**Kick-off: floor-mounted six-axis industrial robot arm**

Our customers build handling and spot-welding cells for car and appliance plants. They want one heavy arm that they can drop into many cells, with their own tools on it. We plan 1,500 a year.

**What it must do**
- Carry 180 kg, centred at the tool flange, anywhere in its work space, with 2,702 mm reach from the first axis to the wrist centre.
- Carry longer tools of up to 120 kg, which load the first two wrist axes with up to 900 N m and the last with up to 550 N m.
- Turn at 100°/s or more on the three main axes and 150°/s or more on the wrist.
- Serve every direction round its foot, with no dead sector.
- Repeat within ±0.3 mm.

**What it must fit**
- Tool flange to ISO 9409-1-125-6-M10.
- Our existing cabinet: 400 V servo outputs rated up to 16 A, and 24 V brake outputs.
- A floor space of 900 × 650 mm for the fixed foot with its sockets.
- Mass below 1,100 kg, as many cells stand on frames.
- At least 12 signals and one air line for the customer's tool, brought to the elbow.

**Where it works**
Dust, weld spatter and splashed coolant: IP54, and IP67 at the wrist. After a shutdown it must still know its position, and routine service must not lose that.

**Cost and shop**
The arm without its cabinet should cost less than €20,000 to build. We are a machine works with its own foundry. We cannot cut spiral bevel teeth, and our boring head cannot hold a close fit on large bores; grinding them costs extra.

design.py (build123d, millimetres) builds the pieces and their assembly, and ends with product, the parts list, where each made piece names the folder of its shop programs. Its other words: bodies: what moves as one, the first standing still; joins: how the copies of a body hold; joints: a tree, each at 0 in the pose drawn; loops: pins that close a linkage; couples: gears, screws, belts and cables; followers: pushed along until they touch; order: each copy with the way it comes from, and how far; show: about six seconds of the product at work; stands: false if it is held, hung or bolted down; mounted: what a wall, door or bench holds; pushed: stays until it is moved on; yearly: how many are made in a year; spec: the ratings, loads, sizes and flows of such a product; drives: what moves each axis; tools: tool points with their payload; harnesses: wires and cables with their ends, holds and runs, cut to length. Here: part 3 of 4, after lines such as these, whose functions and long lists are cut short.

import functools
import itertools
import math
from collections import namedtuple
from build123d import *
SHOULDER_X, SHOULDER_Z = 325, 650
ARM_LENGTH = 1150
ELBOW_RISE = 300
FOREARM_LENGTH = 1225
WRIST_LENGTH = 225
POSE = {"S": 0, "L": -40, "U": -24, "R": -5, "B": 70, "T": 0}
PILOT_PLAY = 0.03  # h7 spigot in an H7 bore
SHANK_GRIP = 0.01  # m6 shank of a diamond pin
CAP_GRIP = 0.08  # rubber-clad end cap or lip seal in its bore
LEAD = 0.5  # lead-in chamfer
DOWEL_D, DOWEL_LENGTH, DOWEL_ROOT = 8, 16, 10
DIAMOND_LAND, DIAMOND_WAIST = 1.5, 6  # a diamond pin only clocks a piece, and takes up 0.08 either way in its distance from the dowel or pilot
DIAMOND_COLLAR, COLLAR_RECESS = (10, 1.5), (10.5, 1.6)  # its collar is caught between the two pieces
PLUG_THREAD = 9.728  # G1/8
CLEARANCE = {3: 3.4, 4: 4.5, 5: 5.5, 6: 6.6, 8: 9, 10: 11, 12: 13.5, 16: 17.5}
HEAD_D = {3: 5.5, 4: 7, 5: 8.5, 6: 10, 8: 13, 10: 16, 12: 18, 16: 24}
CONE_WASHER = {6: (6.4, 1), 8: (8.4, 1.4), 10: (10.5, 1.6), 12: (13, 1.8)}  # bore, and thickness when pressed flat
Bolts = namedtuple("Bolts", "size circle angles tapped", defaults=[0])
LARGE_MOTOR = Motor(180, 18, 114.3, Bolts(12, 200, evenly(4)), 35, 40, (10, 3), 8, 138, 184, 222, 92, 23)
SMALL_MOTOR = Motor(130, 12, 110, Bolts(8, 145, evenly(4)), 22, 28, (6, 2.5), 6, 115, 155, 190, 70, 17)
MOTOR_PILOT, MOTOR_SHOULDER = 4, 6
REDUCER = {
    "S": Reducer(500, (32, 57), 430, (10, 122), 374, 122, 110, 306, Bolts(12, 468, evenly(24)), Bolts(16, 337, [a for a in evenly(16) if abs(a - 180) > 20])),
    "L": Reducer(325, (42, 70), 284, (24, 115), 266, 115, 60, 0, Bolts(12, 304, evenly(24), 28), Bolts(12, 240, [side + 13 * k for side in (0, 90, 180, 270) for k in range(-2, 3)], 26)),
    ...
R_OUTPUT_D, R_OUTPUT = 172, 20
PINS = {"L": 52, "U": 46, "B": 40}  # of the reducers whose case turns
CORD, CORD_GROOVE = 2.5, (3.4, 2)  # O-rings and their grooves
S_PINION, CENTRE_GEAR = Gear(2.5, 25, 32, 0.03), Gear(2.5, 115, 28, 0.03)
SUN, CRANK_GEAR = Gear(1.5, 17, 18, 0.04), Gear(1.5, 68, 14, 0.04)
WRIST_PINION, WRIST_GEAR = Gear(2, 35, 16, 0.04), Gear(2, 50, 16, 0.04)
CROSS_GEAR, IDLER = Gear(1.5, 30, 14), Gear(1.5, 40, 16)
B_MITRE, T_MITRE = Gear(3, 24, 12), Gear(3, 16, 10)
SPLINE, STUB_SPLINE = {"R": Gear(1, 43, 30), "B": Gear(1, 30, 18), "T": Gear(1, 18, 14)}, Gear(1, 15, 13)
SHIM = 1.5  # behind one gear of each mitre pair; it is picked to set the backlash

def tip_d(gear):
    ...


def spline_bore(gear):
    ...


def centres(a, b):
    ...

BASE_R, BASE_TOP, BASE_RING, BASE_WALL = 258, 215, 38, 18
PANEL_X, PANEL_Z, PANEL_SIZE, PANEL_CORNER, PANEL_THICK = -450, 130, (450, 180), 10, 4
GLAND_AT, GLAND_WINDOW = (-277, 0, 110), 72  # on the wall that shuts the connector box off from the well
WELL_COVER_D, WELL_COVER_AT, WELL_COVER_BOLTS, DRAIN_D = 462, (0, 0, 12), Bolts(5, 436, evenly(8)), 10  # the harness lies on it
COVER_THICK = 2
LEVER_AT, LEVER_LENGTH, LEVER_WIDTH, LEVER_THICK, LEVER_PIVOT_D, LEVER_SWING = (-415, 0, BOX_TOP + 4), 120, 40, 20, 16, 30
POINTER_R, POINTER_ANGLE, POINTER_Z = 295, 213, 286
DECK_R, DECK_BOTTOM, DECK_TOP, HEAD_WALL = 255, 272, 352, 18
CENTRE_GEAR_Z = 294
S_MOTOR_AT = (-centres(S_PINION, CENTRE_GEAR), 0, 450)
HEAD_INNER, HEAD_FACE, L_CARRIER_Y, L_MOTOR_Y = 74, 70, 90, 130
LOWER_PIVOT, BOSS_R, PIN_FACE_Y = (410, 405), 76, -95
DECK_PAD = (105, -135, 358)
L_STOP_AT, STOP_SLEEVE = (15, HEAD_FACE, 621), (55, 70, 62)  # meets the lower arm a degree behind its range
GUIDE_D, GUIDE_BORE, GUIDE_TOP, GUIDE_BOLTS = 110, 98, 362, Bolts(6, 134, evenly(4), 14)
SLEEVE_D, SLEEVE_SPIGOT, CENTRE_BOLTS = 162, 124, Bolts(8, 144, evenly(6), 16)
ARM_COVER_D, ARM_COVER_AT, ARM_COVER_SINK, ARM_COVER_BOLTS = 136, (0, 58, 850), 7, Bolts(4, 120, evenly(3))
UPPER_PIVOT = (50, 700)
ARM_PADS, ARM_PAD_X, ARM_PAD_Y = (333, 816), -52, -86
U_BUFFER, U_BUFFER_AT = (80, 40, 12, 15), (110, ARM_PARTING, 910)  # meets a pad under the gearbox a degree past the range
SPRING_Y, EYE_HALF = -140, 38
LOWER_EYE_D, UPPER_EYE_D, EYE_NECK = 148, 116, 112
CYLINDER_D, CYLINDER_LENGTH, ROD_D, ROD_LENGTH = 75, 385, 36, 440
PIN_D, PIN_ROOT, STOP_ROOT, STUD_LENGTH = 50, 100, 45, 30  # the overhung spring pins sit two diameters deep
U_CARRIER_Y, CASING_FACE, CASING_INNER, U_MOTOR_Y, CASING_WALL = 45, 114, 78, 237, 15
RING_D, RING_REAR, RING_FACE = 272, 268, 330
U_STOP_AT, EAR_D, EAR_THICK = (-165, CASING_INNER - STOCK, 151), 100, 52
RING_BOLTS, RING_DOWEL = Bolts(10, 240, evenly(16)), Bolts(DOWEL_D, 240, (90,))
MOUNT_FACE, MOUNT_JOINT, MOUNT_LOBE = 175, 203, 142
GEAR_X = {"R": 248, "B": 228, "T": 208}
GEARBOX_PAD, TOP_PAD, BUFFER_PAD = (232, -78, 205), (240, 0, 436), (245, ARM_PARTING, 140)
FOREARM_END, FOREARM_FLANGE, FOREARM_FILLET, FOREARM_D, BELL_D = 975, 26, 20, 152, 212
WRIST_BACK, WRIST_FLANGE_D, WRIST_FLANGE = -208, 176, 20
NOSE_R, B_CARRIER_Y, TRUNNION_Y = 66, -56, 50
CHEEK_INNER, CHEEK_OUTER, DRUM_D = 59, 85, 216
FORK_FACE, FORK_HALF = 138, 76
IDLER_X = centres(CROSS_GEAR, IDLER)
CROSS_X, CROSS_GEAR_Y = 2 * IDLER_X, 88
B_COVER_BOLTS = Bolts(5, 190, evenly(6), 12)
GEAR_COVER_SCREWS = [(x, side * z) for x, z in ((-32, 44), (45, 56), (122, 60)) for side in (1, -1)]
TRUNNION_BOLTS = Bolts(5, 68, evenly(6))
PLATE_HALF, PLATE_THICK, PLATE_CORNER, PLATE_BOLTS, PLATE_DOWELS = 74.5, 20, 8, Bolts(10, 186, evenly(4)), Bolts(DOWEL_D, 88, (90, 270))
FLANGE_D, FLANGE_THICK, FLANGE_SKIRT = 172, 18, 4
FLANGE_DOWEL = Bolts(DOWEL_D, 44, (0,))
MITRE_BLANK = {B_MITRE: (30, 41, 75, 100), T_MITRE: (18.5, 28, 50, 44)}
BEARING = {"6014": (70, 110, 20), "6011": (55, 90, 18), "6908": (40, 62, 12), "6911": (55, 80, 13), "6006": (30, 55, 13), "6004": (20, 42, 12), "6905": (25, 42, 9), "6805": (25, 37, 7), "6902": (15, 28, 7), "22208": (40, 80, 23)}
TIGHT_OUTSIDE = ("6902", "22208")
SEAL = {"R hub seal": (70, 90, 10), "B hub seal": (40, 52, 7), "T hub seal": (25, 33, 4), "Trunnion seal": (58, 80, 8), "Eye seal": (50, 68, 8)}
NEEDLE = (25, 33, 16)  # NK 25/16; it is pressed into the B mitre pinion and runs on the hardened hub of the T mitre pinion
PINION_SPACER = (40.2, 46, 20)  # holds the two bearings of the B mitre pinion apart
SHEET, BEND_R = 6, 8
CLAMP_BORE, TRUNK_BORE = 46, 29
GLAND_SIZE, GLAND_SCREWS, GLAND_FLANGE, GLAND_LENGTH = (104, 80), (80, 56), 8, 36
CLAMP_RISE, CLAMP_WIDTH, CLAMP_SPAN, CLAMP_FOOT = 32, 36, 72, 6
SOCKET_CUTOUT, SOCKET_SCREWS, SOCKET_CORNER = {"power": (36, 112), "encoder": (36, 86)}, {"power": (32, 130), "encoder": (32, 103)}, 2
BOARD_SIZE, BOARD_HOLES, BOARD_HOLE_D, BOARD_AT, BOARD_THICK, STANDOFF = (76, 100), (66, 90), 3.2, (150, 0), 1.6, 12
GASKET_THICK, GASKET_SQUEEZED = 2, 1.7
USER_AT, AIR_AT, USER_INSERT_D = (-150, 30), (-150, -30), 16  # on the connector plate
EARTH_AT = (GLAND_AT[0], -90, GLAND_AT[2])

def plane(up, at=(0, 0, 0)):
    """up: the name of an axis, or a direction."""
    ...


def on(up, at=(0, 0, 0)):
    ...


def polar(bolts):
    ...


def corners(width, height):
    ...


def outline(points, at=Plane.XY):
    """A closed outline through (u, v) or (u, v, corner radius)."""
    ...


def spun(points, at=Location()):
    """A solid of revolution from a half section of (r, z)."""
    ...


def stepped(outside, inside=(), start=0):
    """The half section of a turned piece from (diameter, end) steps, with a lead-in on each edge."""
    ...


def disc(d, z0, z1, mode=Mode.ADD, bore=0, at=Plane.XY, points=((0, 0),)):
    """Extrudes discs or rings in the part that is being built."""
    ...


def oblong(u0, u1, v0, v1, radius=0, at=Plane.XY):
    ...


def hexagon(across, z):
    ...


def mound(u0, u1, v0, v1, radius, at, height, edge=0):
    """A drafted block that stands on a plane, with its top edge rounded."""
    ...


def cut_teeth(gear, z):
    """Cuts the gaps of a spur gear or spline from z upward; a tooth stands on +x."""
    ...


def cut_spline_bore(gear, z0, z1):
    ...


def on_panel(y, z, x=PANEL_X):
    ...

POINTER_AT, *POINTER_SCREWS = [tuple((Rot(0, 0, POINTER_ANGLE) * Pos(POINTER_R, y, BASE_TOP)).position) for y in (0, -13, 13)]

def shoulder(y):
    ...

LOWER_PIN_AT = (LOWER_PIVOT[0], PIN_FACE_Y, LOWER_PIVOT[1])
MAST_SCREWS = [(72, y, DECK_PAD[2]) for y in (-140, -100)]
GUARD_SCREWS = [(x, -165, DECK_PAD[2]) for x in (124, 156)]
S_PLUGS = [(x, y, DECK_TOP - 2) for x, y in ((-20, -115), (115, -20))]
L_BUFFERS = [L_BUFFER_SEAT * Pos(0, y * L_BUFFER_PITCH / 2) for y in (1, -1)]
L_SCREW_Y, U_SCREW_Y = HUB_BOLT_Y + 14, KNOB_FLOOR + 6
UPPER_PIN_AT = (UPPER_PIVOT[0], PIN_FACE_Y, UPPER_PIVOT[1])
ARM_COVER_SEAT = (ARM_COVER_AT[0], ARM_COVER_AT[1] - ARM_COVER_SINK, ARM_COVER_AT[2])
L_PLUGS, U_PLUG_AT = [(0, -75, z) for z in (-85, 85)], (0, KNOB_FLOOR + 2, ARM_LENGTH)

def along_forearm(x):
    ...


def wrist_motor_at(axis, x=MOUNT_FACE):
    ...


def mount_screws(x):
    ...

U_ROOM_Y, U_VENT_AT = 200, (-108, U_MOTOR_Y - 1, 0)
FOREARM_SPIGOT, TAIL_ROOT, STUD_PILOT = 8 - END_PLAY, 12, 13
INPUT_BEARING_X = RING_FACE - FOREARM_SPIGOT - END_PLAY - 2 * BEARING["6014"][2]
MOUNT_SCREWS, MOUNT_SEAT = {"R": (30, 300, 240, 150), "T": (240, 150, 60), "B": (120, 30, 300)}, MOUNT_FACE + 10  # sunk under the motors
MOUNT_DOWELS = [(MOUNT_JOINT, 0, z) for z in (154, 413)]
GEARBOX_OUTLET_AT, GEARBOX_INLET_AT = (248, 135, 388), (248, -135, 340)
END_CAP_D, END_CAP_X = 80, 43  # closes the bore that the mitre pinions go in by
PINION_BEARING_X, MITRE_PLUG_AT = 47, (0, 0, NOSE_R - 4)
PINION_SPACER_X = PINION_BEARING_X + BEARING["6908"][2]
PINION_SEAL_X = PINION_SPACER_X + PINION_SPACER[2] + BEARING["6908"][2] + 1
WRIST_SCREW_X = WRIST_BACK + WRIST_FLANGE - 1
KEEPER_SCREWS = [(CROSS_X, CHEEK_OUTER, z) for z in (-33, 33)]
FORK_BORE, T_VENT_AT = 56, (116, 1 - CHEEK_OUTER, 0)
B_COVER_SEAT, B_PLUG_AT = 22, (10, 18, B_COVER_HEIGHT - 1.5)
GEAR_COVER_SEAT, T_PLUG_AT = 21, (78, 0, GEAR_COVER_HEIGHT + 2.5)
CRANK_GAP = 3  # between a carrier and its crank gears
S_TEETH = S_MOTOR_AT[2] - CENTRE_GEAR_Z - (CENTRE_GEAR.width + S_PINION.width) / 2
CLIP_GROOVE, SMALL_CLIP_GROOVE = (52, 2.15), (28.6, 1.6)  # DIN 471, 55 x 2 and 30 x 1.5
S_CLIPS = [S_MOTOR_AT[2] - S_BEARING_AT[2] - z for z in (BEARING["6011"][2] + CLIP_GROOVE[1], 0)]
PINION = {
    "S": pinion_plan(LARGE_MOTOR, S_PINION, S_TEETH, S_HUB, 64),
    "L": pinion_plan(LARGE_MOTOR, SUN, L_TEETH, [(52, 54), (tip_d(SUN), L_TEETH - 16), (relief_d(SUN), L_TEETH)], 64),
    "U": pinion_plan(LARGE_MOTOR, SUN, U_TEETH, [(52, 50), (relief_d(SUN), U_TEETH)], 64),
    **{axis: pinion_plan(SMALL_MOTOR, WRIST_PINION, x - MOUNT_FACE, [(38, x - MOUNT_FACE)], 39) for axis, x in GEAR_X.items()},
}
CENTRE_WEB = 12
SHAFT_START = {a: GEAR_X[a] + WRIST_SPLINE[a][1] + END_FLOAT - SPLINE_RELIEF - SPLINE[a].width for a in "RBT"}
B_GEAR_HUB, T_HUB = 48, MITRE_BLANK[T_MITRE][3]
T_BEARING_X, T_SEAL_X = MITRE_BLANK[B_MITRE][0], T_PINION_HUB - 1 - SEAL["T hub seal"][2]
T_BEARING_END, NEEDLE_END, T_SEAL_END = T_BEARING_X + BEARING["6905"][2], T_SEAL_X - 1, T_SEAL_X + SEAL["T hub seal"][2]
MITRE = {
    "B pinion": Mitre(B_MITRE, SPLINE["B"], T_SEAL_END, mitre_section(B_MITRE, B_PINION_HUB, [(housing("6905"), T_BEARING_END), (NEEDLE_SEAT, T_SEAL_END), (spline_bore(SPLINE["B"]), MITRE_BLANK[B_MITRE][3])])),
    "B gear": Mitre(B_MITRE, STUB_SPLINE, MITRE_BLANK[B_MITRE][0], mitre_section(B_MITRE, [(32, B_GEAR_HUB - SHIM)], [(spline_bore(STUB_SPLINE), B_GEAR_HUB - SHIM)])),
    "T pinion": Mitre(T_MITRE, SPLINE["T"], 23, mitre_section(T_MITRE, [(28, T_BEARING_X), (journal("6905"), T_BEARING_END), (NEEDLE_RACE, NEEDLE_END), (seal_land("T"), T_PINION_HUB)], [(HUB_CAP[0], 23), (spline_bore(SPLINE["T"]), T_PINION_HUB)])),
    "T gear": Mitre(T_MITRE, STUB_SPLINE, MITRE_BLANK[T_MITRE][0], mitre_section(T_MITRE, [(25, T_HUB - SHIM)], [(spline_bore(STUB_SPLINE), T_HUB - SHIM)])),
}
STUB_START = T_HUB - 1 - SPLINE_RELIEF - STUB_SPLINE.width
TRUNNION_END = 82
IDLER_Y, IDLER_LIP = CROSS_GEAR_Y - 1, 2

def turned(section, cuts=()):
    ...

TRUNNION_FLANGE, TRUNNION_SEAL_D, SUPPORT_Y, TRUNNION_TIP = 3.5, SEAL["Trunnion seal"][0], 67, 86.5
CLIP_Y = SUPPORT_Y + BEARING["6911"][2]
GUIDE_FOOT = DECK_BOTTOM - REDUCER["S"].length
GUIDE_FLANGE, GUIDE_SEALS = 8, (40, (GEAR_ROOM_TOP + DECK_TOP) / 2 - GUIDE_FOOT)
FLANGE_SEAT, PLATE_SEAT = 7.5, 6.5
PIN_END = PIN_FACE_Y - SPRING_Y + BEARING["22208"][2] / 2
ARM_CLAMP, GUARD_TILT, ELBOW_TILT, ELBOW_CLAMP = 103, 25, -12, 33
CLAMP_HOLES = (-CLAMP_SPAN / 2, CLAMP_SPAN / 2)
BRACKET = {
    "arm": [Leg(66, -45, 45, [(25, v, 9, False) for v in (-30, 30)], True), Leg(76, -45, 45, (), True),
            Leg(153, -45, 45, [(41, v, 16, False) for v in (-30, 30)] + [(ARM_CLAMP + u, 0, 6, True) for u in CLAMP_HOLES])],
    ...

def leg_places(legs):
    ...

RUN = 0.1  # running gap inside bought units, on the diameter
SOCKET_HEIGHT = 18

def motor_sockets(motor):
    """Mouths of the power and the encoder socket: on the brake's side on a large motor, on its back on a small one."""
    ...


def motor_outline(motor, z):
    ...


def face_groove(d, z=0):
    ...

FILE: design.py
def motor_stator(motor):
    half = motor.square / 2
    with BuildPart() as stator:
        extrude(oblong(-half + 2, half - 2, -half + 2, half - 2, at=Plane.XY.offset(-motor.stator)), motor.stator - motor.flange)
        disc(0.4 * motor.square, -motor.stator, 0, Mode.SUBTRACT, points=corners(motor.square - 10, motor.square - 10))  # flutes over the screws
        with BuildSketch(Plane.XY.offset(-motor.stator)) as fins:
            with PolarLocations(half, 4), GridLocations(1, 0.06 * motor.square, 1, 8):
                Rectangle(0.1 * motor.square, 0.03 * motor.square)
        extrude(fins.sketch, motor.stator - motor.flange - 14, mode=Mode.SUBTRACT)
        extrude(oblong(-half, half, -half, half, 0.1 * motor.square), -motor.flange)
        add(spun(stepped([(motor.pilot - PILOT_PLAY, MOTOR_PILOT)])))
        face_groove(motor.pilot + 8)
        bolt_holes(motor.bolts, -motor.flange, 0)
        disc(motor.shaft + 5 + RUN, -motor.stator, MOTOR_PILOT, Mode.SUBTRACT)
        disc(half + 1, 12 - motor.stator, -motor.flange - 10, Mode.SUBTRACT)
    return stator.part


def motor_rotor(motor):
    width, height = motor.key
    with BuildPart() as rotor:
        steps = [(motor.shaft + 5, 12 + RUN - motor.stator), (motor.square / 2, -motor.flange - 10 - RUN), (motor.shaft + 5, MOTOR_SHOULDER), (motor.shaft, motor.reach)]
        revolve(outline(stepped(steps, start=-motor.brake - 15), Plane.XZ), Axis.Z)
        extrude(oblong(0, motor.shaft / 2 + height, -width / 2, width / 2, at=Plane.XY.offset(MOTOR_SHOULDER + 2)), motor.reach - MOTOR_SHOULDER - 4)
        disc(motor.screw, motor.reach - 20, motor.reach, Mode.SUBTRACT)
    return rotor.part


def motor_brake(motor):
    with BuildPart() as brake:
        extrude(motor_outline(motor, -motor.brake), motor.brake - motor.stator)
        chamfer(brake.faces().sort_by(Axis.Z)[0].edges(), 2)
        if motor is LARGE_MOTOR:
            with BuildSketch(Plane.XY.offset(-motor.brake)) as fins:
                with GridLocations(7, 1, 11, 1):
                    Rectangle(4, motor.square)
                Rectangle(motor.encoder + 4, motor.encoder + 4, mode=Mode.SUBTRACT)
            extrude(fins.sketch, 8, mode=Mode.SUBTRACT)
            extrude(oblong(0, motor.square / 2, -40, 40, 5, Plane.XY.offset(3 - motor.brake)), motor.brake - motor.stator - 6)
        ties = corners(0.8 * motor.square, 0.3 * motor.square) if motor is LARGE_MOTOR else corners(0.3 * motor.square, 0.8 * motor.square)
        add([on("-Z", (u, v, -motor.brake)) * cap_screw(5, 2) for u, v in ties])
        for mouth in map(Plane, motor_sockets(motor)):
            disc(motor.plug + 6, -SOCKET_HEIGHT - 4, 0, at=mouth)
            disc(motor.plug, 4 - SOCKET_HEIGHT, 0, Mode.SUBTRACT, motor.plug - 4, mouth)
        disc(motor.shaft + 6, -motor.brake, -motor.stator, Mode.SUBTRACT)
    return brake.part


def motor_encoder(motor):
    r, well = motor.encoder / 2, motor.shaft / 2 + 3
    with BuildPart() as cover:
        revolve(outline([(0, -motor.length), (r - 5, -motor.length, 5), (r - 2, -motor.brake), (0, -motor.brake)], Plane.XZ), Axis.Z)
        if motor is LARGE_MOTOR:
            extrude(oblong(-r, r, -r, r, 14, Plane.XY.offset(-motor.brake)), -5)
            add(mound(0, r + 16, -20, 20, 5, plane("-Z", (0, 0, -motor.brake)), 24, 3))  # cable outlet
            add([on("-Z", (u, v, -motor.brake - 5)) * cap_screw(4, 2) for u, v in corners(2 * r - 20, 2 * r - 20)])
        disc(2 * well, -motor.brake - 17, -motor.brake, Mode.SUBTRACT)
    return cover.part


# ================================================================ bought cycloidal reducers: carrier face at z = 0
SEAL_WIDTH, SEAL_WALL, LIP_GRIP, RACE = 8, 5, 0.65, 4
B_CASE_SINK = 9


def race(unit):
    """Where the case's main bearings grip the carrier."""
    return -unit.length + 12, -unit.body[0] - SEAL_WIDTH - 6


def case_seal_z(axis):
    return -REDUCER[axis].flange[1] - (6 if axis == "T" else 8)


def bolt_holes(bolts, z0, z1):
    disc(bolts.size if bolts.tapped else CLEARANCE[bolts.size], z0, z1, Mode.SUBTRACT, points=polar(bolts))


def reducer_case(axis):
    unit = REDUCER[axis]
    near, far, seal = -unit.flange[0], -unit.flange[1], case_seal_z(axis)
    with BuildPart() as case:
        revolve(outline(stepped([(unit.body_d - PILOT_PLAY, -unit.body[0])], start=-unit.body[1]), Plane.XZ), Axis.Z)
        add(spun([(0, far), (unit.flange_d / 2, far, 1), (unit.flange_d / 2, near, 1), (0, near)]))
        disc(unit.carrier_d + RUN, -unit.body[1], 0, Mode.SUBTRACT)
        disc(unit.carrier_d + 1, *race(unit), bore=race_d(axis) + RUN)
        disc(unit.carrier_d + 2 * SEAL_WALL, -unit.body[0] - SEAL_WIDTH, 0, Mode.SUBTRACT)
        disc(unit.body_d, seal - CORD_GROOVE[0] / 2, seal + CORD_GROOVE[0] / 2, Mode.SUBTRACT, unit.body_d - 2 * CORD_GROOVE[1])
        bolt_holes(unit.case_bolts, far, far + unit.case_bolts.tapped if unit.case_bolts.tapped else near)
        if axis == "B":
            disc(HEAD_D[8] + 1, far, far + B_CASE_SINK, Mode.SUBTRACT, points=polar(unit.case_bolts))
            bolt_holes(B_COVER_BOLTS, far, far + B_COVER_BOLTS.tapped)
    return case.part

def reducer_seal(axis):
    unit = REDUCER[axis]
    return lip_seal(unit.carrier_d, unit.carrier_d + 2 * SEAL_WALL, SEAL_WIDTH, -unit.body[0] - SEAL_WIDTH)


def lip_seal(bore, outside, width, z=0):
    a, b = bore / 2, outside / 2
    eighths = [(b, 0), (b, 8), (a + 0.6, 8), (a + 0.6, 4), (a - LIP_GRIP, 2.5), (a - LIP_GRIP, 2), (a + 1, 1), (a + 2, 1), (a + 2, 6), (b - 1.5, 6), (b - 1.5, 0)]
    return turned([(r, z + k * width / 8) for r, k in eighths])


def shaft_seal(name):
    """Its lip looks down, toward the grease."""
    bore, outside, width = SEAL[name]
    return lip_seal(bore, outside + CAP_GRIP, width)


CRANKS, B_CRANKS = Bolts(30, 2 * centres(SUN, CRANK_GEAR), (0, 120, 240)), Bolts(20, 76, (0, 180))
CRANK_LENGTH, ECCENTRIC_D, B_CRANK_D, B_CRANK_ENDS = 60, 60, 49, (-60, -12)
SLEEVE_DEPTH, INPUT_COLLAR = 60, (-40, -26)


def race_d(axis):
    return CRANKS.circle + ECCENTRIC_D + 1 if axis in "LU" else REDUCER[axis].carrier_d - 2 * RACE


def collar_d(axis):
    return input_d(axis) + (2 if axis == "B" else 8)


def input_d(axis):
    return SLEEVE_D if axis == "S" else REDUCER[axis].bore


def reducer_carrier(axis):
    unit, bolts = REDUCER[axis], REDUCER[axis].carrier_bolts
    low, high = race(unit)
    with BuildPart() as carrier:
        steps = [(unit.carrier_d - PILOT_PLAY, low - RUN / 2), (race_d(axis), high + RUN / 2)]
        steps += [(unit.carrier_d - PILOT_PLAY, -R_OUTPUT), (R_OUTPUT_D, 0)] if axis == "R" else [(unit.carrier_d - PILOT_PLAY, 0)]
        steps += [(unit.spigot - PILOT_PLAY, 5)] * bool(unit.spigot)
        revolve(outline(stepped(steps, [(unit.bore + (RUN if axis in "RBT" else 0), steps[-1][1])], -unit.length), Plane.XZ), Axis.Z)
        bolt_holes(bolts, -(bolts.tapped or unit.length), 0)
        face_groove(carrier_seal_d(axis))
        if axis in "LU":
            disc(CRANKS.size + RUN, -unit.length, CRANK_LENGTH - unit.length, Mode.SUBTRACT, points=polar(CRANKS))
            disc(ECCENTRIC_D + 3, 20 - unit.length, 40 - unit.length, Mode.SUBTRACT, points=polar(CRANKS))
        else:
            disc(collar_d(axis) + RUN, *INPUT_COLLAR, Mode.SUBTRACT)
        if axis == "B":
            disc(B_CRANKS.size + RUN, *B_CRANK_ENDS, Mode.SUBTRACT, points=polar(B_CRANKS))
            disc(B_CRANK_D + 3, *INPUT_COLLAR, Mode.SUBTRACT, points=polar(B_CRANKS))
        if axis == "T":
            disc(DOWEL_D, -DOWEL_ROOT - 1, 0, Mode.SUBTRACT, points=polar(FLANGE_DOWEL))
        if axis == "S":
            disc(SLEEVE_D + RUN, -SLEEVE_DEPTH - 1, 5, Mode.SUBTRACT)
            bolt_holes(GUIDE_BOLTS, -unit.length, GUIDE_BOLTS.tapped - unit.length)
    return carrier.part


def carrier_seal_d(axis):
    """Inside the screws, but outside those of B, whose heads stand in the grease."""
    bolts = REDUCER[axis].carrier_bolts
    return bolts.circle + bolts.size + 6.5 if axis == "B" else bolts.circle - bolts.size - 9.5


def reducer_crank():
    """From the carrier's back face."""
    with BuildPart() as crank:
        steps = [(tip_d(CRANK_GEAR), -CRANK_GAP), (CRANKS.size, 20 + RUN / 2), (ECCENTRIC_D, 40 - RUN / 2), (CRANKS.size, CRANK_LENGTH - 1)]
        revolve(outline(stepped(steps, start=-CRANK_GAP - CRANK_GEAR.width), Plane.XZ), Axis.Z)
        cut_teeth(CRANK_GEAR, -CRANK_GAP - CRANK_GEAR.width)
    return crank.part


def b_reducer_crank():
    steps = [(B_CRANKS.size, INPUT_COLLAR[0] + RUN / 2), (B_CRANK_D, INPUT_COLLAR[1] - RUN / 2), (B_CRANKS.size, B_CRANK_ENDS[1] - 1)]
    return turned(stepped(steps, start=B_CRANK_ENDS[0] + 1))


T_CARRIER_X = WRIST_LENGTH - FLANGE_THICK
# The splined stub of a solid input: its shoulder and its tip.
STUB = {"B": (-B_CARRIER_Y - B_GEAR_HUB, -B_CARRIER_Y - MITRE_BLANK[B_MITRE][0] - 0.5), "T": (CROSS_X + T_HUB - T_CARRIER_X, CROSS_X + STUB_START - T_CARRIER_X)}
SLEEVE_TOP = CENTRE_GEAR_Z - DECK_BOTTOM


def reducer_input(axis):
    unit, d = REDUCER[axis], input_d(axis)
    with BuildPart() as shaft:
        disc(collar_d(axis), INPUT_COLLAR[0] + RUN / 2, INPUT_COLLAR[1] - RUN / 2)
        if axis == "S":
            add(spun(stepped([(d, SLEEVE_TOP), (SLEEVE_SPIGOT - PILOT_PLAY, SLEEVE_TOP + 8)], start=-SLEEVE_DEPTH)))
            disc(GUIDE_D + 4, -SLEEVE_DEPTH, SLEEVE_TOP + 8, Mode.SUBTRACT)
            bolt_holes(CENTRE_BOLTS, SLEEVE_TOP - CENTRE_BOLTS.tapped, SLEEVE_TOP)
        elif axis == "R":
            disc(d, -unit.length, -10)
            disc(spline_bore(SPLINE["R"]), -unit.length, 0, Mode.SUBTRACT)
            cut_spline_bore(SPLINE["R"], -unit.length, -10)
        else:
            root, tip = STUB[axis]
            disc(d, *((-unit.length + 4, root) if axis == "B" else (root, -6)))
            disc(tip_d(STUB_SPLINE), *sorted(STUB[axis]))
            cut_teeth(STUB_SPLINE._replace(width=abs(tip - root)), min(root, tip))
            disc(6, *sorted((tip, tip + math.copysign(14, root - tip))), Mode.SUBTRACT)
    return shaft.part


# ================================================================ other bought parts
def gas_cylinder():
    """From the upper pivot toward the lower one."""
    end = EYE_NECK + CYLINDER_LENGTH
    return turned(stepped([(24, EYE_NECK), (CYLINDER_D, end)], [(0, EYE_NECK + 14), (56, end - 40), (ROD_D + RUN, end)], EYE_NECK - STUD_LENGTH))


def gas_rod():
    """From the lower pivot toward the upper one."""
    end = EYE_NECK + ROD_LENGTH
    return turned(stepped([(24, EYE_NECK), (ROD_D, end - 20), (56 - RUN, end)], start=EYE_NECK - STUD_LENGTH))


def bearing_ring(name, inner):
    bore, outside, width = BEARING[name]
    middle, track = bore + 0.32 * (outside - bore), bore + 0.2 * (outside - bore)
    with BuildPart() as part:
        if inner:
            disc(middle, 0, width, bore=bore)
            disc(middle, 0.25 * width - RUN / 2, 0.75 * width + RUN / 2, Mode.SUBTRACT, track)
        else:
            disc(outside, 0, width, bore=middle + RUN)
            disc(outside, 0.25 * width, 0.75 * width, bore=track + RUN)  # the row of balls or rollers
    return part.part


def cap_screw(size, length):
    r, head = size / 2, HEAD_D[size] / 2
    with BuildPart() as screw:
        revolve(outline([(0, -length), (r - 0.4, -length), (r, 0.4 - length), (r, 0), (head, 0), (head, 0.9 * size), (head - 0.09 * size, size), (0, size)], Plane.XZ), Axis.Z)
        extrude(hexagon(0.82 * size, 0.45 * size), size, mode=Mode.SUBTRACT)
    return screw.part


def grease_plug():
    with BuildPart() as plug:
        revolve(outline([(0, -8), (PLUG_THREAD / 2, -8), (PLUG_THREAD / 2, 0), (7, 0), (7, 2.5), (6.5, 3), (0, 3)], Plane.XZ), Axis.Z)
        extrude(hexagon(5, -2), 6, mode=Mode.SUBTRACT)
    return plug.part


def washer(bore, outside, thick):
    with BuildPart() as part:
        disc(outside, 0, thick, bore=bore)
    return part.part


def cone_washer(size):
    bore, thick = CONE_WASHER[size]
    return washer(bore, HEAD_D[size], thick)


def circlip(groove, thick):
    """Its ring and lugs grow with its thickness."""
    r, size = groove[0] / 2, thick / 2
    with BuildPart() as clip:
        with BuildSketch():
            Circle(r + 4.5 * size)
            with Locations((r + 2.2 * size, 0)):
                RectangleRounded(10 * size, 18 * size, 3 * size)
                Rectangle(12 * size, 4 * size, mode=Mode.SUBTRACT)
            Circle(r, mode=Mode.SUBTRACT)
            with Locations((r + 3.5 * size, 0)), GridLocations(0, 11 * size, 1, 2):
                Circle(1.25 * size, mode=Mode.SUBTRACT)
        extrude(amount=thick)
    return clip.part


def dowel(d, length):
    return turned([(0, 0), (d / 2 - 0.8, 0), (d / 2, 0.8), (d / 2, length - 0.8), (d / 2 - 0.8, length), (0, length)])


def diamond_pin():
    """Its free end is relieved along x, and bears on two lands."""
    r, neck = (DOWEL_D - PILOT_PLAY) / 2, DOWEL_ROOT + DIAMOND_COLLAR[1]
    across = math.sqrt(4 * r**2 - DIAMOND_LAND**2) * DIAMOND_WAIST / (DIAMOND_WAIST - DIAMOND_LAND)
    with BuildPart() as pin:
        add(dowel(DOWEL_D + SHANK_GRIP, DOWEL_LENGTH))
        disc(DIAMOND_COLLAR[0], DOWEL_ROOT, neck)
        disc(DOWEL_D + 1, neck, DOWEL_LENGTH, Mode.SUBTRACT, 2 * r)
        with BuildSketch(Plane.XY.offset(neck)):
            Circle(DOWEL_D)
            Polygon((DIAMOND_WAIST / 2, 0), (0, across / 2), (-DIAMOND_WAIST / 2, 0), (0, -across / 2), mode=Mode.SUBTRACT)
        extrude(amount=DOWEL_LENGTH - neck, mode=Mode.SUBTRACT)
    return pin.part


def o_ring(mean):
    with BuildPart() as part:
        Torus(mean / 2, CORD / 2)
    return part.part


def end_cap(d, height):
    return turned(stepped([(d + CAP_GRIP, height)], [(d - 5, height - 2), (0, height)]))


def shoulder_screw():
    """ISO 7379; its shoulder stands on z = 0."""
    length = LEVER_THICK + 0.2
    with BuildPart() as screw:
        revolve(outline(stepped([(12, 0), (LEVER_PIVOT_D - 0.05, length), (24, length + 11)], start=-18), Plane.XZ), Axis.Z)
        extrude(hexagon(8, length + 5), 6, mode=Mode.SUBTRACT)
    return screw.part


def buffer(d, height, stud, length):
    return turned([(0, -length), (stud / 2, -length), (stud / 2, 0), (d / 2, 0), (d / 2, height, 6), (0, height)])


def saddle_clamp(bore):
    """Stands on z = 0; the harness runs along x."""
    with BuildPart() as clamp:
        extrude(oblong(-CLAMP_WIDTH / 2, CLAMP_WIDTH / 2, -CLAMP_SPAN / 2 - 9, CLAMP_SPAN / 2 + 9, 4), CLAMP_FOOT)
        with BuildSketch(Plane.YZ):
            Rectangle(bore + 10, CLAMP_RISE, align=(Align.CENTER, Align.MIN))
            with Locations((0, CLAMP_RISE)):
                Circle(bore / 2 + 5)
                Circle(bore / 2, mode=Mode.SUBTRACT)
        extrude(amount=CLAMP_WIDTH / 2, both=True)
        disc(CLEARANCE[6], 0, CLAMP_FOOT, Mode.SUBTRACT, points=[(0, v) for v in CLAMP_HOLES])
    return clamp.part


def cable_gland():
    """Its flange stands on z = 0, and its split body reaches through the wall."""
    width, height = GLAND_SIZE
    with BuildPart() as gland:
        extrude(oblong(-width / 2, width / 2, -height / 2, height / 2, 12), GLAND_FLANGE)
        add(spun(stepped([(GLAND_WINDOW - 8, 0)], start=GLAND_FLANGE - GLAND_LENGTH)))
        disc(TRUNK_BORE, GLAND_FLANGE - GLAND_LENGTH, GLAND_FLANGE, Mode.SUBTRACT)
        disc(CLEARANCE[6], 0, GLAND_FLANGE, Mode.SUBTRACT, points=corners(*GLAND_SCREWS))
    return gland.part


def socket_housing(use):
    width, height = SOCKET_CUTOUT[use]
    with BuildPart() as housing_:
        extrude(oblong(-22, 22, -height / 2 - 15, height / 2 + 15, 5), 4)
        extrude(oblong(-21, 21, -height / 2 - 3, height / 2 + 3, 4), 29)
        disc(6, -27, 27, at=Plane.YZ, points=[(15 - height / 2, 16), (height / 2 - 15, 16)])  # pins of the locking levers
        extrude(oblong(1 - width / 2, width / 2 - 1, 1 - height / 2, height / 2 - 1, 2), 29, mode=Mode.SUBTRACT)
        disc(CLEARANCE[4], 0, 4, Mode.SUBTRACT, points=corners(*SOCKET_SCREWS[use]))
    return housing_.part


def socket_insert(use):
    width, height = SOCKET_CUTOUT[use]
    with BuildPart() as insert:
        extrude(oblong(1 - width / 2, width / 2 - 1, 1 - height / 2, height / 2 - 1, 2, Plane.XY.offset(-8)), 34)
        with BuildSketch(Plane.XY.offset(14)):
            with GridLocations(7, *((11, 4, 9) if use == "power" else (7.5, 4, 10))):
                Circle(1.6)
        extrude(amount=12, mode=Mode.SUBTRACT)
    return insert.part


def user_insert():
    """It clips into the user socket from behind."""
    return turned(stepped([(USER_INSERT_D, 8)], start=-14))


def bulkhead(thread, d, height, bore, passage):
    """A round socket or air coupling whose thread passes a sheet."""
    with BuildPart() as part:
        extrude(hexagon(thread + 5, 0), 5)
        disc(passage, 0, 5, Mode.SUBTRACT)
        revolve(outline(stepped([(thread, 0), (d, height)], [(passage, 8), (bore, height)], -14), Plane.XZ), Axis.Z)
    return part.part


def lock_nut(thread):
    with BuildPart() as nut:
        extrude(hexagon(thread + 5, 0), 4)
        disc(thread, 0, 4, Mode.SUBTRACT)
    return nut.part


def board_spacer():
    with BuildPart() as spacer:
        extrude(hexagon(5.5, 0), STANDOFF)
        disc(3, -PANEL_THICK, 0)
        disc(3, STANDOFF - 7, STANDOFF, Mode.SUBTRACT)
    return spacer.part


BASE = Location()
HEAD = Rot(0, 0, POSE["S"])
LOWER = HEAD * Pos(SHOULDER_X, 0, SHOULDER_Z) * Rot(0, POSE["L"], 0)
UPPER = LOWER * Pos(0, 0, ARM_LENGTH) * Rot(0, -POSE["U"], 0)
ROLL = UPPER * Pos(FOREARM_LENGTH, 0, ELBOW_RISE) * Rot(POSE["R"], 0, 0)
BEND = ROLL * Rot(0, POSE["B"], 0)
TWIST = BEND * Rot(POSE["T"], 0, 0)


def spot(frame, x=0, y=0, z=0):
    return [round(v, 4) for v in (frame * Pos(x, y, z)).position]


def way(frame, x=0, y=0, z=1):
    return [round(v, 6) for v in ((frame * Pos(x, y, z)).position - frame.position).normalized()]


def up(frame, z):
    return frame * Pos(0, 0, z)


def down(frame, z=0):
    return frame * on("-Z", (0, 0, z))


def meshing(driver, driver_gear, place, gear):
    """The place turned about its axis until its gaps meet the driver's teeth."""
    alike = Vector(way(driver)).dot(Vector(way(place)))
    contact = (driver.position + place.position) / 2 + Vector(way(driver)) + Vector(way(place))
    a, b = [math.degrees(math.atan2(p.Y, p.X)) for p in ((at.inverse() * Pos(contact)).position for at in (driver, place))]
    pitches = a * driver_gear.teeth / 360
    return place * Rot(0, 0, (b - (0.5 + (pitches if alike < -0.5 else -pitches)) * 360 / gear.teeth) % (360 / gear.teeth))


CASE = {"S": BASE * Pos(0, 0, DECK_BOTTOM), "L": LOWER * on("+Y", (0, L_CARRIER_Y, 0)), "U": UPPER * on("-Y", (0, U_CARRIER_Y, 0)),
        "R": UPPER * on("+X", along_forearm(FOREARM_LENGTH + WRIST_BACK)), "B": BEND * on("+Y", (0, B_CARRIER_Y, 0)), "T": BEND * on("+X", (T_CARRIER_X, 0, 0))}
CARRIER = {"S": HEAD * Pos(0, 0, DECK_BOTTOM), "L": HEAD * on("+Y", shoulder(L_CARRIER_Y)), "U": LOWER * on("-Y", (0, U_CARRIER_Y, ARM_LENGTH)),
           "R": ROLL * on("+X", (WRIST_BACK, 0, 0)), "B": ROLL * on("+Y", (0, B_CARRIER_Y, 0)), "T": TWIST * on("+X", (T_CARRIER_X, 0, 0))}
MOTOR = {"S": HEAD * on("-Z", S_MOTOR_AT) * Rot(0, 0, 90), "L": HEAD * on("-Y", shoulder(L_MOTOR_Y)) * Rot(0, 0, -90), "U": UPPER * on("-Y", (0, U_MOTOR_Y, 0)) * Rot(0, 0, 90),
         **{axis: UPPER * on("+X", wrist_motor_at(axis)) * Rot(0, 0, turn) for axis, turn in (("R", 0), ("B", 90), ("T", 90))}}
CASE_BODY = {"S": "base", "L": "lower arm", "U": "upper arm", "R": "upper arm", "B": "fork", "T": "fork"}
CARRIER_BODY = {"S": "head", "L": "head", "U": "lower arm", "R": "wrist base", "B": "wrist base", "T": "flange"}
MOTOR_BODY = {axis: "head" if axis in "SL" else "upper arm" for axis in POSE}

SHAFTS = ROLL * on("+X", (-FOREARM_LENGTH, 0, 0))  # z counts along the forearm from the elbow
CENTRE = up(HEAD, CENTRE_GEAR_Z)
ROTOR = {**MOTOR, "S": meshing(CENTRE, CENTRE_GEAR, MOTOR["S"], S_PINION), **{axis: meshing(SHAFTS, WRIST_GEAR, MOTOR[axis], WRIST_PINION) for axis in "RBT"}}
CRANK = {axis: [meshing(ROTOR[axis], SUN, CARRIER[axis] * Pos(x, y, -REDUCER[axis].length), CRANK_GEAR) for x, y in polar(CRANKS)] for axis in "LU"}
CRANK["B"] = [CARRIER["B"] * Pos(x, y) for x, y in polar(B_CRANKS)]
MITRE_PINIONS = ROLL * on("-X")
B_MITRE_AT = meshing(MITRE_PINIONS, B_MITRE, ROLL * on("-Y"), B_MITRE)
FIRST_CROSS = meshing(MITRE_PINIONS, T_MITRE, ROLL * on("+Y"), T_MITRE)
IDLER_AT = meshing(FIRST_CROSS, CROSS_GEAR, BEND * on("+Y", (IDLER_X, 0, 0)), IDLER)
SECOND_CROSS = meshing(IDLER_AT, IDLER, BEND * on("+Y", (CROSS_X, 0, 0)), CROSS_GEAR)
T_MITRE_AT = meshing(SECOND_CROSS, T_MITRE, BEND * on("+X", (CROSS_X, 0, 0)), T_MITRE)
INPUT = {"S": CARRIER["S"], "R": CARRIER["R"], "B": down(B_MITRE_AT, -B_CARRIER_Y), "T": up(T_MITRE_AT, T_CARRIER_X - CROSS_X)}

ROD_PIVOT = Vector(spot(HEAD, LOWER_PIVOT[0], SPRING_Y, LOWER_PIVOT[1]))
CYLINDER_PIVOT = Vector(spot(LOWER, UPPER_PIVOT[0], SPRING_Y, UPPER_PIVOT[1]))
SPRING_SPAN = (CYLINDER_PIVOT - ROD_PIVOT).length
ROD_END = Plane(ROD_PIVOT, CYLINDER_PIVOT - ROD_PIVOT, way(HEAD, 0, -1, 0)).location
CYLINDER_END = Plane(CYLINDER_PIVOT, ROD_PIVOT - CYLINDER_PIVOT, way(HEAD, 0, -1, 0)).location
PIN_AT = {"head": HEAD * on("-Y", LOWER_PIN_AT), "lower arm": LOWER * on("-Y", UPPER_PIN_AT)}

FOREARM = UPPER * on("+X", along_forearm(RING_FACE))
TRUNNION, CHEEK, PLATE = ROLL * on("+Y"), BEND * on("+Y", (0, CHEEK_OUTER, 0)), BEND * on("+X", (FORK_FACE, 0, 0))
B_COVER = down(CASE["B"], -REDUCER["B"].flange[1])
PANEL = on("+X", on_panel(0, 0, PANEL_X - PANEL_THICK))
HATCH, EARTH, GLAND = PANEL * Pos(*BOARD_AT, -PANEL_THICK - GASKET_SQUEEZED), on("-X", EARTH_AT), on("-X", GLAND_AT)
L_STOP, U_STOP, LEVER = HEAD * on("-Y", L_STOP_AT), UPPER * on("-Y", U_STOP_AT), Pos(*LEVER_AT)
ARM_COVER, WELL_COVER = LOWER * on("+Y", ARM_COVER_SEAT), on("-Z", WELL_COVER_AT)
ARM_BRACKETS = [LOWER * on("-Y", (ARM_PAD_X + 25, ARM_PAD_Y, z)) * Rot(0, 0, 180) for z in ARM_PADS]
MAST = HEAD * Pos(90, -120, DECK_PAD[2]) * Rot(0, 0, 180)
GUARD = HEAD * Pos(140, -148, DECK_PAD[2]) * Rot(0, 0, -90)
ELBOW_BRACKET = UPPER * on("-Y", GEARBOX_PAD) * Rot(0, 0, 180) * Pos(-30, 0, 0)
USER_OUT, AIR_OUT = [ELBOW_BRACKET * Pos(u, v, SHEET) for u, v, _, _ in BRACKET["elbow"][0].holes[-2:]]
POINTER = Rot(0, 0, POINTER_ANGLE) * Pos(POINTER_R + 15, 0, BASE_TOP) * Rot(0, 0, 180)


def last_leg(name):
    return leg_places(BRACKET[name])[-2]


CLAMPS = {  # from the base outward, each with x along the harness
    "mast": ("head", MAST * last_leg("mast") * on("-Z", (22, -120, 0))),
    "guard": ("head", GUARD * last_leg("guard") * Pos(48, 25, SHEET) * Rot(0, 0, 90 - GUARD_TILT)),
    **{name: ("lower arm", at * last_leg("arm") * on("-Z", (ARM_CLAMP, 0, 0)) * Rot(0, 0, 90)) for name, at in zip(("low", "high"), ARM_BRACKETS)},
    "elbow": ("upper arm", ELBOW_BRACKET * last_leg("elbow") * on("-Z", (ELBOW_CLAMP, 0, 0)) * Rot(0, 0, 180 + ELBOW_TILT)),
}

# ================================================================ copies, in the order of assembly
COPIES, JOINS, SCREWS, CLAMP_COPY = {}, [], {}, {}
O_RINGS = {
    **{f"{axis} case O-ring": unit.body_d - CORD_GROOVE[1] for axis, unit in REDUCER.items()},
    **{f"{axis} carrier O-ring": carrier_seal_d(axis) for axis in REDUCER},
    "Large motor O-ring": LARGE_MOTOR.pilot + 8, "Small motor O-ring": SMALL_MOTOR.pilot + 8, "Guide tube O-ring": GUIDE_D - CORD_GROOVE[1],
}


def copy(piece, body, *places):
    """Enters copies of a piece on a body, and gives their names."""
    entered = COPIES.setdefault(piece, [])
    entered += [(body, place) for place in places]
    return [f"{piece}-{len(entered) - k}" for k in range(len(places))][::-1]


def step(copies, frame=None, travel=0):
    """They come down the frame's z axis."""
    return {"put": copies, "from": way(frame), "travel": travel} if travel else {"put": copies}


def put(piece, body, place, travel=0):
    """One copy along its own axis; from below if the travel is negative."""
    return step(copy(piece, body, place), place if travel > 0 else down(place), abs(travel))


def bench(name, steps, frame, travel):
    return [{"group": name, "steps": steps}, step([f"@{name}"], frame, travel)]


def screws(size, length, body, frame, points=((0, 0),)):
    name = f"Screw M{size}x{length}"
    SCREWS[name] = (size, length)
    return step(copy(name, body, *[frame * Pos(u, v) for u, v in points]), frame, length + 4)


def bolted(bolts, length, body, frame):
    return screws(bolts.size, length, body, frame, polar(bolts))


def sprung(size, length, body, frame, points=((0, 0),), travel=0):
    """Screws on conical spring washers; travel: the depth of a bore that they go down."""
    washers = step(copy(f"Cone washer M{size}", body, *[frame * Pos(u, v) for u, v in points]), frame, travel or length)
    return [washers, screws(size, length, body, up(frame, CONE_WASHER[size][1]), points) | {"travel": travel or length + 4}]


def beside(screw, frame, *moves):
    """It comes in sideways, by these moves in the frame, before it goes down."""
    return {"put": screw["put"], "path": [[screw["travel"] * v for v in screw["from"]], *[[math.hypot(*move) * v for v in way(frame, *move)] for move in moves]]}


def pressed(copies, seat):
    JOINS.extend([name, seat, "press"] for name in copies)
    return copies


def bonded(copies, seat):
    """With anaerobic retaining compound."""
    JOINS.extend([name, seat, "glue"] for name in copies)
    return copies


def bearing(name, place, shaft, seat, travel, bond=False):
    """shaft, seat: (body, copy) of each ring; it is pressed by its tight ring. bond: the sliding outer ring would creep, and is bonded."""
    inner, outer = [copy(f"Bearing {name} {ring_}", body, place) for ring_, (body, _) in (("inner", shaft), ("outer", seat))]
    pressed(*((outer, seat[1]) if name in TIGHT_OUTSIDE else (inner, shaft[1])))
    if bond:
        bonded(outer, seat[1])
    return step(inner + outer, place if travel > 0 else down(place), abs(travel))


def press_in(piece, body, place, seat, travel):
    entry = put(piece, body, place, travel)
    pressed(entry["put"], seat)
    return entry


def dowels(body, seat, frame, points, kinds=("Dowel", "Diamond pin")):
    """The points lie in line with the frame's origin, and the lands of a diamond pin stand across that line."""
    return [press_in(kind, body, frame * Pos(u, v, -DOWEL_ROOT) * Rot(0, 0, math.degrees(math.atan2(v, u))), seat, DOWEL_LENGTH) for kind, (u, v) in zip(kinds, points)]


def stop_pin(name, body, seat, frame):
    return bench(name, [press_in("Stop pin", body, frame, seat, 0), put("Stop sleeve", body, frame, -110)], frame, STOP_ROOT + 5)


def end_screw(body, frame):
    return [put("Wide washer M6", body, frame, 6), *sprung(6, 12, body, up(frame, 1.6))]


def shimmed(axis, body, frame, shaft):
    """A mitre gear, bonded on its spline and drawn against its shim."""
    hub, gear = (B_GEAR_HUB, B_MITRE) if axis == "B" else (T_HUB, T_MITRE)
    steps = [put("Shim", body, up(frame, hub - SHIM), -30), put(f"{axis} mitre gear", body, frame, -30), *end_screw(body, down(frame, MITRE_BLANK[gear][0]))]
    bonded(steps[1]["put"], shaft)
    return steps


def s_pinion_steps():
    upper, lower = [put("Circlip", "S motor", up(ROTOR["S"], z), -S_TEETH) for z in (S_CLIPS[0] + CLIP_GROOVE[1] - 2, S_CLIPS[1])]
    support = bearing("6011", up(ROTOR["S"], S_CLIPS[0] + CLIP_GROOVE[1]), ("S motor", "S pinion-1"), ("head", "Turning head-1"), -S_TEETH)
    return [put("S pinion", "S motor", ROTOR["S"]), lower, support, upper]


def motor(axis, gear):
    """The motor with its pinion and O-ring, then its four screws."""
    plan, body, spindle = PINION[axis], MOTOR_BODY[axis], f"{axis} motor"
    kind = "Large motor" if plan.motor is LARGE_MOTOR else "Small motor"
    unit = [name for part in ("stator", "brake", "encoder") for name in copy(f"{kind} {part}", body, MOTOR[axis])] + copy(f"{kind} rotor", spindle, ROTOR[axis])
    pinion_ = bench(gear, s_pinion_steps(), ROTOR[axis], plan.motor.reach) if axis == "S" else [put(gear, spindle, ROTOR[axis], plan.motor.reach)]
    steps = [step(unit), *pinion_, *sprung(plan.motor.screw, 40 if plan.motor is LARGE_MOTOR else 25, spindle, up(ROTOR[axis], plan.seat), travel=160),
             put(f"{kind} O-ring", body, up(MOTOR[axis], -CORD_GROOVE[1] / 2), 180)]
    return [*bench(spindle, steps, down(MOTOR[axis]), 320), *sprung(plan.motor.bolts.size, 40 if plan.motor is LARGE_MOTOR else 30, body, down(MOTOR[axis], -plan.motor.flange), polar(plan.motor.bolts))]


def reducer(axis):
    """The reducer as it is sold, and its two O-rings."""
    unit = copy(f"{axis} reducer case", CASE_BODY[axis], CASE[axis]) + copy(f"{axis} reducer seal", CASE_BODY[axis], CASE[axis]) + copy(f"{axis} reducer carrier", CARRIER_BODY[axis], CARRIER[axis])
    if axis in PINS:
        unit += [name for k, at in enumerate(CRANK[axis], 1) for name in copy(f"{axis} reducer crank", f"{axis} crank {k}", at)]
    if axis in INPUT:
        unit += copy(f"{axis} reducer input", f"{axis} input", INPUT[axis])
    return [step(unit), put(f"{axis} case O-ring", CASE_BODY[axis], up(CASE[axis], case_seal_z(axis)), -80),
            put(f"{axis} carrier O-ring", CARRIER_BODY[axis], up(CARRIER[axis], -CORD_GROOVE[1] / 2), 40)]


def eye(name, body, frame, pin):
    width = BEARING["22208"][2]
    return [bearing("22208", up(frame, -width / 2), pin, (body, name), 55), step(pressed(copy("Eye seal", body, down(frame, 10 - EYE_HALF)), name), down(frame), 15)]


def plug(body, frame):
    return put("Grease plug", body, frame, 15)


def clamp(name):
    body, at = CLAMPS[name]
    saddle = put("Harness clamp", body, at, 10)
    CLAMP_COPY[name] = saddle["put"][0]
    return [saddle, screws(6, 12, body, up(at, CLAMP_FOOT), [(0, v) for v in CLAMP_HOLES])]


def through_sheet(piece, nut, body, frame, thick):
    unit = copy(piece, body, frame) + (copy("User socket insert", body, frame) if piece == "User socket" else [])
    return [step(unit, frame, 20), put(nut, body, down(frame, -thick), 14)]


ORDER = [
    put("Base", "base", BASE),
    # axis S, with the base on an open stand
    *bench("S reducer", reducer("S"), BASE, 120),
    bolted(REDUCER["S"].case_bolts, 45, "base", up(CASE["S"], -REDUCER["S"].flange[0])),
    put("Centre gear", "S input", CENTRE, 20),
    bolted(CENTRE_BOLTS, 25, "S input", up(CENTRE, CENTRE_WEB)),
    put("Turning head", "head", HEAD, 80),
    bolted(REDUCER["S"].carrier_bolts, 150, "head", down(HEAD, GUIDE_FOOT)),
    *bench("guide tube", [put("Guide tube", "head", up(HEAD, GUIDE_FOOT)), *[put("Guide tube O-ring", "head", up(HEAD, GUIDE_FOOT + z), GUIDE_TOP - GUIDE_FOOT - z + 8) for z in GUIDE_SEALS]], down(HEAD), 370),
    bolted(GUIDE_BOLTS, 20, "head", down(HEAD, GUIDE_FOOT - GUIDE_FLANGE)),
    *motor("S", "S pinion"),
    *[plug("head", HEAD * Pos(*at)) for at in S_PLUGS],
    *bench("mast", [put("Mast bracket", "head", MAST), *clamp("mast")], HEAD, 30),
    screws(8, 16, "head", up(HEAD, DECK_PAD[2] + SHEET), [p[:2] for p in MAST_SCREWS]),
    *bench("guard", [put("Guard bracket", "head", GUARD), *clamp("guard")], HEAD, 30),
    screws(8, 16, "head", up(HEAD, DECK_PAD[2] + SHEET), [p[:2] for p in GUARD_SCREWS]),
    put("Home pointer", "base", POINTER, 20),
    screws(6, 16, "base", up(BASE, BASE_TOP + SHEET), [p[:2] for p in POINTER_SCREWS]),
    put("Stop lever", "stop lever", LEVER, 25),
    put("Shoulder screw", "base", LEVER, 45),
    # axis L
    *bench("L reducer", reducer("L"), down(CARRIER["L"]), 200),
    bolted(REDUCER["L"].carrier_bolts, 60, "head", up(CARRIER["L"], L_MOTOR_Y - L_CARRIER_Y)),
    step(copy("Lower arm", "lower arm", LOWER), down(CASE["L"]), 200),
    put("Arm cover", "lower arm", ARM_COVER, 15),
    bolted(ARM_COVER_BOLTS, 8, "lower arm", up(ARM_COVER, COVER_THICK)),
    bolted(REDUCER["L"].case_bolts, 80, "lower arm", LOWER * on("-Y", (0, L_SCREW_Y, 0))),
    *motor("L", "L input gear"),
    *[plug("lower arm", LOWER * on("-Y", at)) for at in L_PLUGS],
    *stop_pin("L stop", "head", "Turning head-1", L_STOP),
    *[put("L buffer", "head", HEAD * at, 15) for at in L_BUFFERS],
    put("U buffer", "lower arm", LOWER * on("+X", U_BUFFER_AT), 20),
    # axis U
    *bench("elbow", [
        *reducer("U"),
        step(copy("Elbow casing", "upper arm", UPPER), down(CASE["U"]), 120),
        bolted(REDUCER["U"].case_bolts, 45, "upper arm", up(CASE["U"], -REDUCER["U"].flange[0])),
    ], down(CASE["U"]), 40),
    bolted(REDUCER["U"].carrier_bolts, 70, "lower arm", up(CARRIER["U"], U_CARRIER_Y - U_SCREW_Y)),
    *motor("U", "U input gear"),
    plug("lower arm", LOWER * on("-Y", U_PLUG_AT)),
    plug("upper arm", UPPER * on("+Y", U_VENT_AT)),
    # wrist gearbox and forearm
    *bench("R gear", [
        put("R gear", "R input", up(SHAFTS, GEAR_X["R"])),
        press_in("B hub seal", "R input", up(SHAFTS, GEAR_X["R"] + BEARING["6908"][2] + 1), "R gear-1", -25),
        *[bearing("6014", up(SHAFTS, INPUT_BEARING_X + z), ("R input", "R gear-1"), ("upper arm", "Elbow casing-1"), 55) for z in (0, BEARING["6014"][2])],
    ], SHAFTS, 90),
    *dowels("upper arm", "Elbow casing-1", FOREARM, polar(RING_DOWEL), ["Diamond pin"]),
    *bench("forearm", [put("Forearm", "upper arm", FOREARM), press_in("R hub seal", "upper arm", up(FOREARM, LEAD - FOREARM_SPIGOT), "Forearm-1", -15)], FOREARM, 20),
    step(copy("Washer M10", "upper arm", *[FOREARM * Pos(u, v, FOREARM_FLANGE) for u, v in polar(RING_BOLTS)]), FOREARM, 10),
    bolted(RING_BOLTS, 50, "upper arm", up(FOREARM, FOREARM_FLANGE + 2)),
    *bench("B gear", [
        put("B gear", "B shaft", up(SHAFTS, GEAR_X["B"])),
        press_in("T hub seal", "B shaft", up(SHAFTS, GEAR_X["B"] + 2 * BEARING["6805"][2] + 1), "B gear-1", -25),
        bearing("6908", up(SHAFTS, GEAR_X["R"]), ("B shaft", "B gear-1"), ("R input", "R gear-1"), 35, bond=True),
    ], down(SHAFTS), 90),

    *bench("T gear", [
        put("T gear", "T shaft", up(SHAFTS, GEAR_X["T"])),
        press_in("Hub cap", "T shaft", up(SHAFTS, GEAR_X["T"] + BEARING["6902"][2] + 1), "T gear-1", -15),
        bearing("6902", up(SHAFTS, GEAR_X["T"]), ("upper arm", "Tail stud-1"), ("T shaft", "T gear-1"), -10),
        *[bearing("6805", up(SHAFTS, GEAR_X["B"] + z), ("T shaft", "T gear-1"), ("B shaft", "B gear-1"), 25, bond=True) for z in (0, BEARING["6805"][2])],
    ], down(SHAFTS), 60),
    *dowels("upper arm", "Elbow casing-1", UPPER * on("+X", (MOUNT_JOINT, 0, 0)) * Rot(0, 180, 0), [p[1:] for p in MOUNT_DOWELS]),
    *bench("motor mount", [put("Motor mount", "upper arm", UPPER), press_in("Tail stud", "upper arm", up(SHAFTS, GEAR_X["T"]), "Motor mount-1", 15)], down(SHAFTS), 160),
    *sprung(8, 35, "upper arm", UPPER * on("+X", (MOUNT_SEAT, 0, 0)) * Rot(0, 180, 0), [p[1:] for p in mount_screws(MOUNT_SEAT)]),
    *[s for axis in "RBT" for s in motor(axis, f"{axis} pinion")],
    plug("upper arm", UPPER * on("+Y", GEARBOX_OUTLET_AT)),
    plug("upper arm", UPPER * on("-Y", GEARBOX_INLET_AT)),
    *stop_pin("U stop", "upper arm", "Elbow casing-1", U_STOP),
    put("T shaft", "T shaft", up(SHAFTS, SHAFT_START["T"]), 780),
    put("B tube", "B shaft", up(SHAFTS, SHAFT_START["B"]), 970),
    put("R tube", "R input", up(SHAFTS, SHAFT_START["R"]), 930),
    # axis R
    *bench("R reducer", reducer("R"), SHAFTS, 280),
    bolted(REDUCER["R"].case_bolts, 40, "upper arm", up(CASE["R"], -REDUCER["R"].flange[0])),
    *bench("wrist base", [
        put("Wrist base", "wrist base", ROLL),
        press_in("B hub seal", "wrist base", up(MITRE_PINIONS, PINION_SEAL_X), "Wrist base-1", -170),
        *bench("B mitre pinion", [
            put("B mitre pinion", "B shaft", MITRE_PINIONS),
            press_in("T hub seal", "B shaft", up(MITRE_PINIONS, T_SEAL_X), "B mitre pinion-1", -45),
            press_in("Needle bearing", "B shaft", up(MITRE_PINIONS, NEEDLE_END - NEEDLE[2]), "B mitre pinion-1", -45),
            bearing("6908", up(MITRE_PINIONS, PINION_BEARING_X), ("B shaft", "B mitre pinion-1"), ("wrist base", "Wrist base-1"), 56, bond=True),
            put("Pinion spacer", "B shaft", up(MITRE_PINIONS, PINION_SPACER_X), 45),
            bearing("6908", up(MITRE_PINIONS, PINION_SPACER_X + PINION_SPACER[2]), ("B shaft", "B mitre pinion-1"), ("wrist base", "Wrist base-1"), 25, bond=True),
        ], SHAFTS, 170),
        *bench("T mitre pinion", [
            put("T mitre pinion", "T shaft", MITRE_PINIONS),
            press_in("Hub cap", "T shaft", down(MITRE_PINIONS, MITRE["T pinion"].spline_from), "T mitre pinion-1", 10),
            bearing("6905", up(MITRE_PINIONS, T_BEARING_X), ("T shaft", "T mitre pinion-1"), ("B shaft", "B mitre pinion-1"), 45, bond=True),
        ], SHAFTS, 140),
        step(pressed(copy("End cap", "wrist base", ROLL * on("+X", (END_CAP_X, 0, 0))), "Wrist base-1"), SHAFTS, 25),
    ], SHAFTS, 200),
    bolted(REDUCER["R"].carrier_bolts, 35, "wrist base", ROLL * on("+X", (WRIST_SCREW_X, 0, 0))),
    plug("wrist base", ROLL * Pos(*MITRE_PLUG_AT)),
    # axis B
    *bench("wrist fork", [put("Wrist fork", "fork", BEND), *dowels("fork", "Wrist fork-1", PLATE, polar(PLATE_DOWELS))], PLATE, 180),
    *bench("B reducer", [*reducer("B"), *shimmed("B", "B input", B_MITRE_AT, "B reducer input-1")], B_COVER, 70),
    bolted(REDUCER["B"].case_bolts, 25, "fork", up(B_COVER, -B_CASE_SINK)),
    bolted(REDUCER["B"].carrier_bolts, 90, "wrist base", down(CARRIER["B"], -REDUCER["B"].length)),
    put("Reducer cover", "fork", B_COVER, 40),
    bolted(B_COVER_BOLTS, 30, "fork", up(B_COVER, B_COVER_SEAT)),
    plug("fork", B_COVER * Pos(*B_PLUG_AT)),
    # axis T
    *bench("trunnion", [
        put("First cross shaft", "first cross shaft", FIRST_CROSS),
        bearing("6004", up(TRUNNION, TRUNNION_END - BEARING["6004"][2]), ("first cross shaft", "First cross shaft-1"), ("wrist base", "Trunnion-1"), -70),
        put("Trunnion", "wrist base", TRUNNION, -70),
        bearing("6004", up(TRUNNION, T_HUB), ("first cross shaft", "First cross shaft-1"), ("wrist base", "Trunnion-1"), -40),
        *shimmed("T", "first cross shaft", FIRST_CROSS, "First cross shaft-1"),
    ], TRUNNION, 80),
    bolted(TRUNNION_BOLTS, 10, "wrist base", up(TRUNNION, TRUNNION_Y + TRUNNION_FLANGE)),
    step(pressed(copy("Trunnion seal", "fork", down(TRUNNION, SUPPORT_Y)), "Wrist fork-1"), TRUNNION, 40),
    bearing("6911", up(TRUNNION, SUPPORT_Y), ("wrist base", "Trunnion-1"), ("fork", "Wrist fork-1"), 40),
    put("Circlip", "wrist base", up(TRUNNION, CLIP_Y), 10),
    *bench("second cross shaft", [
        put("Second cross shaft", "second cross shaft", SECOND_CROSS),
        *[bearing("6006", up(SECOND_CROSS, CHEEK_OUTER - k * BEARING["6006"][2]), ("second cross shaft", "Second cross shaft-1"), ("fork", "Wrist fork-1"), -70) for k in (1, 2)],
        put("Small circlip", "second cross shaft", up(SECOND_CROSS, CHEEK_INNER - 1.5), -45),
        *shimmed("T", "second cross shaft", SECOND_CROSS, "Second cross shaft-1"),
    ], CHEEK, 80),
    *[s for point in KEEPER_SCREWS for s in end_screw("fork", BEND * on("+Y", point))],
    *bench("idler", [
        put("Idler gear", "idler", up(IDLER_AT, IDLER_Y)),
        *[bearing("6902", up(IDLER_AT, IDLER_Y + IDLER_LIP + z), ("fork", "Idler stud-1"), ("idler", "Idler gear-1"), 18) for z in (0, BEARING["6902"][2])],
        put("Idler stud", "fork", IDLER_AT, -20),
    ], CHEEK, 25),
    put("Washer M8", "fork", up(IDLER_AT, IDLER_Y + IDLER.width), 5),
    screws(8, 35, "fork", up(IDLER_AT, IDLER_Y + IDLER.width + 1.6)),
    put("Gear cover", "fork", CHEEK, 35),
    screws(6, 30, "fork", up(CHEEK, GEAR_COVER_SEAT), GEAR_COVER_SCREWS),
    plug("fork", CHEEK * Pos(*T_PLUG_AT)),
    plug("fork", BEND * on("-Y", T_VENT_AT)),
    *bench("T reducer", [
        *reducer("T"),
        put("Reducer plate", "fork", PLATE, -35),
        bolted(REDUCER["T"].case_bolts, 25, "fork", down(PLATE, PLATE_SEAT)),
        *shimmed("T", "T input", T_MITRE_AT, "T reducer input-1"),
    ], PLATE, 30),
    *sprung(PLATE_BOLTS.size, 40, "fork", up(PLATE, PLATE_THICK), polar(PLATE_BOLTS)),
    *dowels("flange", "T reducer carrier-1", CARRIER["T"], polar(FLANGE_DOWEL), ["Diamond pin"]),
    put("Tool flange", "flange", CARRIER["T"], 10),
    bolted(REDUCER["T"].carrier_bolts, 25, "flange", up(CARRIER["T"], FLANGE_SEAT)),
    # gas spring, fitted empty and then charged
    *[step(pressed(copy("Spring pin", body, PIN_AT[body]), seat), PIN_AT[body], PIN_ROOT + 5) for body, seat in (("head", "Turning head-1"), ("lower arm", "Lower arm-1"))],
    *bench("balancer", [
        step(copy("Gas spring cylinder", "spring cylinder", CYLINDER_END * on("+X")) + copy("Gas spring rod", "spring rod", ROD_END * on("+X"))),
        step(copy("Rod eye", "spring rod", ROD_END), ROD_END * on("-X"), STUD_LENGTH + 5),
        step(copy("Cylinder eye", "spring cylinder", CYLINDER_END), CYLINDER_END * on("-X"), STUD_LENGTH + 5),
        *eye("Rod eye-1", "spring rod", ROD_END, ("head", "Spring pin-1")),
        *eye("Cylinder eye-1", "spring cylinder", CYLINDER_END, ("lower arm", "Spring pin-2")),
    ], ROD_END, 60),
    *[s for body, at in PIN_AT.items() for s in (put("End washer", body, up(at, PIN_END), 30), screws(12, 25, body, up(at, PIN_END + 4)))],
